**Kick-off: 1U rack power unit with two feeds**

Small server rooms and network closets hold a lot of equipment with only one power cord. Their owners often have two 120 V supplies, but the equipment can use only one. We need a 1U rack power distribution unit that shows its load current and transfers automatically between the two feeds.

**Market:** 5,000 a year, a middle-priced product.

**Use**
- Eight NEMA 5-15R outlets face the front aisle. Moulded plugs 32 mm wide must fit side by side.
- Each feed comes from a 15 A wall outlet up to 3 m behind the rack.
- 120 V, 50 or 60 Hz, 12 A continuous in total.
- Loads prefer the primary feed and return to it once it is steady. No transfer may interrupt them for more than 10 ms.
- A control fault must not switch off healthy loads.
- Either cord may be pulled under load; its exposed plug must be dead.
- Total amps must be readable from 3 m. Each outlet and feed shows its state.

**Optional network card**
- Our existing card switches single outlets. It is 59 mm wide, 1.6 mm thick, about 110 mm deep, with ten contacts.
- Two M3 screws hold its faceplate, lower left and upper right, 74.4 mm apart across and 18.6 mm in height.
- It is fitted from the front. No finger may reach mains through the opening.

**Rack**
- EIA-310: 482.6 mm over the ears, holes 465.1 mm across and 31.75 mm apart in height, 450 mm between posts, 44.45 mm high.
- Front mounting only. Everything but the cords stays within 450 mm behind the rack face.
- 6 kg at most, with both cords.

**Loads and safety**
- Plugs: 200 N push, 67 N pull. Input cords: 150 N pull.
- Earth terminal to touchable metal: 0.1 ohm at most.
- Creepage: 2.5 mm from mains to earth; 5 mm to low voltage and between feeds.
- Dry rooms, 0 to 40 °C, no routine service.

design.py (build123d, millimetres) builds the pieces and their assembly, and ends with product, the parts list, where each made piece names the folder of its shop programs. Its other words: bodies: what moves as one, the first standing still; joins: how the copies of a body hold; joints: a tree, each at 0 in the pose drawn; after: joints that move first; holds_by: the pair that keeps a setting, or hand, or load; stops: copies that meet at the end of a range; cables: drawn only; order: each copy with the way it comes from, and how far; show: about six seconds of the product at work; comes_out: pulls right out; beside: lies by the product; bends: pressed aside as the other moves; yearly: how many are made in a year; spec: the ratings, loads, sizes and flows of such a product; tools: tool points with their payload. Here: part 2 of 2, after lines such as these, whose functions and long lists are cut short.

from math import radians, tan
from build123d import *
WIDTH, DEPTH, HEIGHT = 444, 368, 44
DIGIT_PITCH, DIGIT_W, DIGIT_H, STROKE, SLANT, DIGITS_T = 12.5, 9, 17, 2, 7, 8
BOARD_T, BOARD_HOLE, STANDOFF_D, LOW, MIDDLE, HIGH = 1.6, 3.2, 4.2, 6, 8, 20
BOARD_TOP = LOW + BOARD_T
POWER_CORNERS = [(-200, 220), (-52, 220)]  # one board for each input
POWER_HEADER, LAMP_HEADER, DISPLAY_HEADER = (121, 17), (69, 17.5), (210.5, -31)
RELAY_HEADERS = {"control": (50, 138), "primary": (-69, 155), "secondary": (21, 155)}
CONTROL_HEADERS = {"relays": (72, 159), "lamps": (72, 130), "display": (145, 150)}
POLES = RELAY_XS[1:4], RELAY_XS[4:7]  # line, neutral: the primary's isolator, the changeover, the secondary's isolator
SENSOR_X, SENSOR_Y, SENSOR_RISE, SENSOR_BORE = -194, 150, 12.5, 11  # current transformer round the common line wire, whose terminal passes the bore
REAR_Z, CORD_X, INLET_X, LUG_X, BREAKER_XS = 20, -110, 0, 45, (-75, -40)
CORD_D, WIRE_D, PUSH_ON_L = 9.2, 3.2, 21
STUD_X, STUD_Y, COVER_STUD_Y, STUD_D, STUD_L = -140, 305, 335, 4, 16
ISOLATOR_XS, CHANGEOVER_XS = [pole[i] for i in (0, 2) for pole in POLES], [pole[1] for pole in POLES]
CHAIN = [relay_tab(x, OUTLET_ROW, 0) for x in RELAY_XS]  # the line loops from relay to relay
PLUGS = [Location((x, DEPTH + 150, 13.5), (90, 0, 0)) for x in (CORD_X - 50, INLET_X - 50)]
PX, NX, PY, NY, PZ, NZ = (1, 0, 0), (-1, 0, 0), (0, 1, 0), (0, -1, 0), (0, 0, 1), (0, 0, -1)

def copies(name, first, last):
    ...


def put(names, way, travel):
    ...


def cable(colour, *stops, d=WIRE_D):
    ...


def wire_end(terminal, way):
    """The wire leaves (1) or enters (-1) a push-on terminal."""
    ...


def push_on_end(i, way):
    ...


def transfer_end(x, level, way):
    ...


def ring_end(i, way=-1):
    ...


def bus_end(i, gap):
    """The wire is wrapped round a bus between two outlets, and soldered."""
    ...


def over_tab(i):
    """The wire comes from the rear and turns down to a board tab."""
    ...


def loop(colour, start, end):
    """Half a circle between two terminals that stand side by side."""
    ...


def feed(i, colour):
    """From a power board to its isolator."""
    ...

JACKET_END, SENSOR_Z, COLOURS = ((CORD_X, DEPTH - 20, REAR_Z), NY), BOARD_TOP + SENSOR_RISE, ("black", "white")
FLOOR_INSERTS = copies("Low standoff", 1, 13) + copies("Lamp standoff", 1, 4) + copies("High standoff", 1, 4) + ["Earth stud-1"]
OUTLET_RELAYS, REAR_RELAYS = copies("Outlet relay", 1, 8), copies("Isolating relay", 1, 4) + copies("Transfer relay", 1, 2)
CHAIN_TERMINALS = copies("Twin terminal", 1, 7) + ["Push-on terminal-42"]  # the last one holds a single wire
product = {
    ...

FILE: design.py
    "joins": [
        *[[c, "Tray-1", "press"] for c in FLOOR_INSERTS + copies("Display standoff", 1, 3) + copies("Clinch nut", 1, 17)],  # self-clinching: the sheet flows into an undercut
        ["Earth stud-2", "Cover-1", "press"],
        *[[c, "Tray-1", "snap"] for c in copies("Outlet", 1, 8) + copies("Breaker", 1, 2) + ["Inlet-1", "Cord bushing-1"]],
        *[[f"{pole} bus-1", c, "solder"] for pole in ("Neutral", "Earth") for c in copies(f"{pole} contact", 1, 8)],
        ["Card socket-1", "Control board-1", "solder"],
        *[[c, "Lamp board-1", "solder"] for c in copies("Outlet LED", 1, 8)],
        *[[c, "Display board-1", "solder"] for c in copies("Input LED", 1, 2) + ["LED digits-1"]],
        *[[c, f"Power board-{1 + i // 2}", "solder"] for i, c in enumerate(copies("Board tab", 1, 4))],
        *[[c, "Relay board-1", "solder"] for c in OUTLET_RELAYS + REAR_RELAYS + ["Current transformer-1"]],
        *[[terminal, tab, "press"] for terminal, tab in zip(copies("Push-on terminal", 1, 41) + CHAIN_TERMINALS, copies("Blade contact", 1, 8)
          + copies("Board tab", 1, 4) + 3 * ["Inlet-1"] + 2 * ["Breaker-1"] + 2 * ["Breaker-2"]
          + OUTLET_RELAYS + 2 * REAR_RELAYS + REAR_RELAYS[4:] + OUTLET_RELAYS)],  # sprung curls grip the tabs, and a detent their eyes
        *[[c, "Tray-1", "glue"] for c in ("Overlay adhesive-1", *copies("Insulator", 1, 2))],  # self-adhesive
        *[[c, "Tray-1", "glue"] for c in copies("Wall rib", 1, 8) + ["End rib-1"]],  # epoxy, on the bare sheet
        ["Overlay-1", "Overlay adhesive-1", "glue"],
    ],
    "cables": [  # both cords are 3.66 m long, and the wires are tied in bundles
        cable("black", ((PLUGS[0] * Pos(0, 0, 46)).position, NY), ((CORD_X, DEPTH + 20, REAR_Z), NY), JACKET_END, d=CORD_D),
        {"d": CORD_D, "finish": "black plastic", "through": [["frame", (PLUGS[1] * Pos(0, 0, 46)).position, NY], ["secondary cord", (INLET_X, DEPTH + 50, REAR_Z), NY]]},
        cable("black", JACKET_END, ((CORD_X + 15, 298, 16), PX), push_on_end(15, -1)),  # primary line
        cable("black", push_on_end(16, 1), ((-100, 292, 28), NX), ((-170, 292, 34), NX), *over_tab(0)),
        cable("white", JACKET_END, ((-125, 305, 38), (-1, -1, 0)), *over_tab(1)),
        cable("green", JACKET_END, ((CORD_X - 18, 332, 16), NX), ((CORD_X - 33, 346, 11), PY), ((CORD_X - 18, 360, 6), PX), ((CORD_X - 5, 342, 5), NY), ring_end(0)),  # slack: the last core to go taut
        cable("black", push_on_end(12, 1), ((-18, 298, 9), NX), push_on_end(17, -1)),  # secondary line
        cable("black", push_on_end(18, 1), *over_tab(2)),
        cable("white", push_on_end(13, 1), *over_tab(3)),
        cable("green", push_on_end(14, 1), ((-40, 287, 17), NX), ((-108, 285, 10), NX), ring_end(1)),
        cable("green", ring_end(2, 1), ((-172, 255, 30), NY), ((-165, 205, 39), NY), ((-155, 85, 39), NY), bus_end(1, 1)),
        cable("green", ring_end(3, 1), ((STUD_X - 45, 355, 10), NX), ((STUD_X - 68, 330, 16), NY), ((STUD_X - 52, 303, 24), PX), ((STUD_X - 36, 320, 33), PY), ring_end(4)),  # slack, to lay the cover behind the tray
        *[feed(i, colour) for i, colour in enumerate(2 * COLOURS)],
        *[loop(colour, transfer_end(pole[i], 1, 1), transfer_end(pole[1], i, -1))  # the primary to the open contact, the secondary to the closed one
          for pole, colour in zip(POLES, COLOURS) for i in (0, 2)],
        cable("black", transfer_end(CHANGEOVER_XS[0], 1, 1), ((-135, 216, 31), NX), ((-175, 210, 31), NX), ((SENSOR_X, SENSOR_Y + 15, SENSOR_Z), NY),  # common line
              ((SENSOR_X, 80, SENSOR_Z), NY), ((SENSOR_X + 10, 68, 16), PX), wire_end(CHAIN[0], -1)),
        cable("white", transfer_end(CHANGEOVER_XS[1], 1, 1), ((-31, 212, 30), (-1, 0, 1)), ((-40, 195, 39), NY), ((-42, 95, 39), NY), bus_end(0, 4)),  # common neutral
        *[loop("black", wire_end(a, 1), wire_end(b, -1)) for a, b in zip(CHAIN, CHAIN[1:])],
        *[cable("black", push_on_end(19 + i, 1), push_on_end(i, -1)) for i in range(8)],
        *[cable("grey", ((x0 + POWER_HEADER[0], y0 + POWER_HEADER[1], BOARD_TOP), PZ), (((x0 + POWER_HEADER[0] + x) / 2, 200, 39), NY), ((x, y, BOARD_TOP), NZ), d=3.5)  # 4 cores, plugged
          for (x0, y0), (x, y) in zip(POWER_CORNERS, (RELAY_HEADERS["primary"], RELAY_HEADERS["secondary"]))],
        cable("grey", ((*RELAY_HEADERS["control"], BOARD_TOP), PZ), ((68, 136, 39), PX), ((105, 148, 38), PY), ((86, 161, 37), NX),
              ((*CONTROL_HEADERS["relays"], HIGH + BOARD_T), NZ), d=4.5),  # flat, 20 cores, folded twice to bring pin 1 round, plugged
        cable("grey", ((*LAMP_HEADER, MIDDLE + BOARD_T), PZ), ((66, 30, 16), PY), ((65, 95, 35), PY), ((*CONTROL_HEADERS["lamps"], HIGH + BOARD_T), NZ), d=3.5),  # flat, 9 cores, plugged
        cable("grey", ((DISPLAY_HEADER[0], DIGITS_T + BOARD_T, -DISPLAY_HEADER[1]), PY), ((165, 130, 37), PY), ((*CONTROL_HEADERS["display"], HIGH + BOARD_T), NZ), d=3.5),  # flat, 5 cores, plugged
    ],
    "order": [
        {"put": ["Tray-1"]},
        {"put": copies("Wall rib", 1, 8), "path": [[0, 15, 0], [0, 0, 50]]},
        put(["End rib-1"], PZ, 50),
        put(FLOOR_INSERTS, NZ, 25),
        put(copies("Display standoff", 1, 3), NY, 15),
        put(copies("Clinch nut", 1, 8), PX, 10),
        put(copies("Clinch nut", 9, 16), NX, 10),
        put(["Clinch nut-17"], NY, 10),
        {"group": "lamps", "steps": [{"put": ["Lamp board-1"]}, put(copies("Outlet LED", 1, 8), NZ, 10)]},
        {"put": ["@lamps"], "path": [[0, 14, 0], [0, 0, 50]]},
        put(copies("Board screw", 14, 17), PZ, 45),
        {"group": "display", "steps": [{"put": ["Display board-1"]}, put(["LED digits-1", "Digit mask-1"], NY, 15), put(copies("Input LED", 1, 2), NY, 15)]},
        {"put": ["@display"], "path": [[0, 15, 0], [0, 0, 50]]},
        {"put": copies("Board screw", 20, 22), "path": [[0, 15, 0], [0, 0, 50]]},
        *[put([f"{name}-{i}" for name in ("Outlet", "Blade contact", "Neutral contact", "Earth contact")], NY, 35) for i in range(1, 9)],
        *[{"put": [c], "path": [[0, 12, 0], [0, 0, 30]]} for c in ("Neutral bus-1", "Earth bus-1")],
        put(["Inlet-1", "Cord bushing-1", "Breaker-1", "Breaker-2"], PY, 45),  # the bushing is first closed round the cord
        *[put([c], PZ, 45) for c in ("Toothed washer-1", "Earth ring terminal-1", "Earth nut-1", *copies("Earth ring terminal", 2, 4), "Toothed washer-2", "Earth nut-2")],
        put(copies("Insulator", 1, 2), PZ, 45),
        *[{"group": f"power {n}", "steps": [{"put": [f"Power board-{n}"]}, put(copies("Board tab", 2 * n - 1, 2 * n), PZ, 10)]} for n in (1, 2)],
        {"group": "relays", "steps": [{"put": ["Relay board-1"]}, put(OUTLET_RELAYS + REAR_RELAYS + ["Current transformer-1"], PZ, 10)]},
        *[put([group], PZ, 45) for group in ("@power 1", "@power 2", "@relays")],
        put(copies("Board screw", 1, 13), PZ, 45),
        {"group": "control", "steps": [{"put": ["Control board-1"]}, put(["Card socket-1"], PZ, 10)]},
        put(["@control"], PZ, 30),
        {"put": copies("Card guide", 1, 2), "path": [[0, 0, 4], [0, 12, 0], [0, 0, 35]]},
        put(copies("Guide screw", 1, 2), NY, 15),
        put(copies("Long screw", 1, 2) + copies("Board screw", 18, 19), PZ, 35),
        *[{"put": copies("Push-on terminal", *row), "path": [[0, 12, 0], [0, 0, 35]]} for row in ((1, 8), (28, 33), (34, 39), (40, 41))],
        *[{"put": row, "path": [[0, -12, 0], [0, 0, 35]]} for row in (CHAIN_TERMINALS, copies("Push-on terminal", 20, 27))],
        put(copies("Push-on terminal", 9, 12), PZ, 40),
        *[{"put": [c], "path": [[0, -12, 0], [0, 0, 35]]} for c in copies("Push-on terminal", 13, 19)],
        {"group": "cover", "steps": [{"put": ["Cover-1"]}, put(["Earth stud-2"], PZ, 20), *[put([c], NZ, 20) for c in ("Toothed washer-4", "Earth ring terminal-5", "Earth nut-3")]]},
        put(["@cover"], PZ, 50),
        put(copies("Cover screw", 1, 2), NX, 10),
        put(copies("Cover screw", 3, 4), PX, 10),
        put(copies("Cover screw", 5, 11), PZ, 10),
        {"group": "overlay", "steps": [{"put": ["Overlay-1"]}, put(["Overlay adhesive-1"], PY, 10)]},
        put(["Slot cover-1"], NY, 10),
        put(["@overlay"], NY, 10),
        put(copies("Slot washer", 1, 2), NY, 10),
        put(copies("Slot screw", 1, 2), NY, 10),
        put(["Toothed washer-3"], PY, 10),
        put(["Ground lug screw-1"], PY, 15),
        put(["Cord connector-1"], PY, 25),
        put(["Cord bail-1"], PZ, 30),  # its ends are sprung into the lugs
        *[put([f"Mains plug-{i}", f"Plug pins-{i}"], PZ, 50) for i in (1, 2)],  # they come moulded on their cords
        put(copies("Rack bracket", 1, 2) + copies("Bracket screw", 1, 8), PZ, 50),
    ],
    "beside": copies("Rack bracket", 1, 2) + copies("Bracket screw", 1, 8),  # packed loose for the installer
    "show": [*[{"move": move, "seconds": 0.8} for move in ({"bail": 60}, {"unplug": 20}, {"unplug": 0}, {"bail": 0})], {"light": True, "seconds": 3}],
    "spec": {
        "volts": 120, "watts": 1440, "grams": 5000, "size": [WIDTH, None, HEIGHT],  # the watts pass on to the loads, and about 16 stay as heat
        "amps": {"Neutral bus-1": 15, "Blade contact-1": 15, "Neutral contact-1": 15},
        "live": dict.fromkeys(copies("Blade contact", 1, 8) + copies("Neutral contact", 1, 8) + copies("Board tab", 1, 4)
                              + copies("Power board", 1, 2) + ["Neutral bus-1"], 120),  # of the boards, only their mains copper
        "loads": [{"on": "Outlet-1", "newtons": 200, "way": PY}, {"on": "Outlet-4", "newtons": 67, "way": NY},  # a plug pushed home and pulled
                  {"on": "Cord bushing-1", "newtons": 150, "way": PY}, {"on": "Cord bail-1", "newtons": 150, "way": PY}],
        "mates": [["Inlet-1", "C14"], ["Outlet-1", "NEMA 5-15R"], ["Plug pins-1", "NEMA 5-15P"]],
        "swap": {"pull": NY, "grip": "Cover-1", "tools": True},  # with the loads off and four screws of the rack undone
    },
}
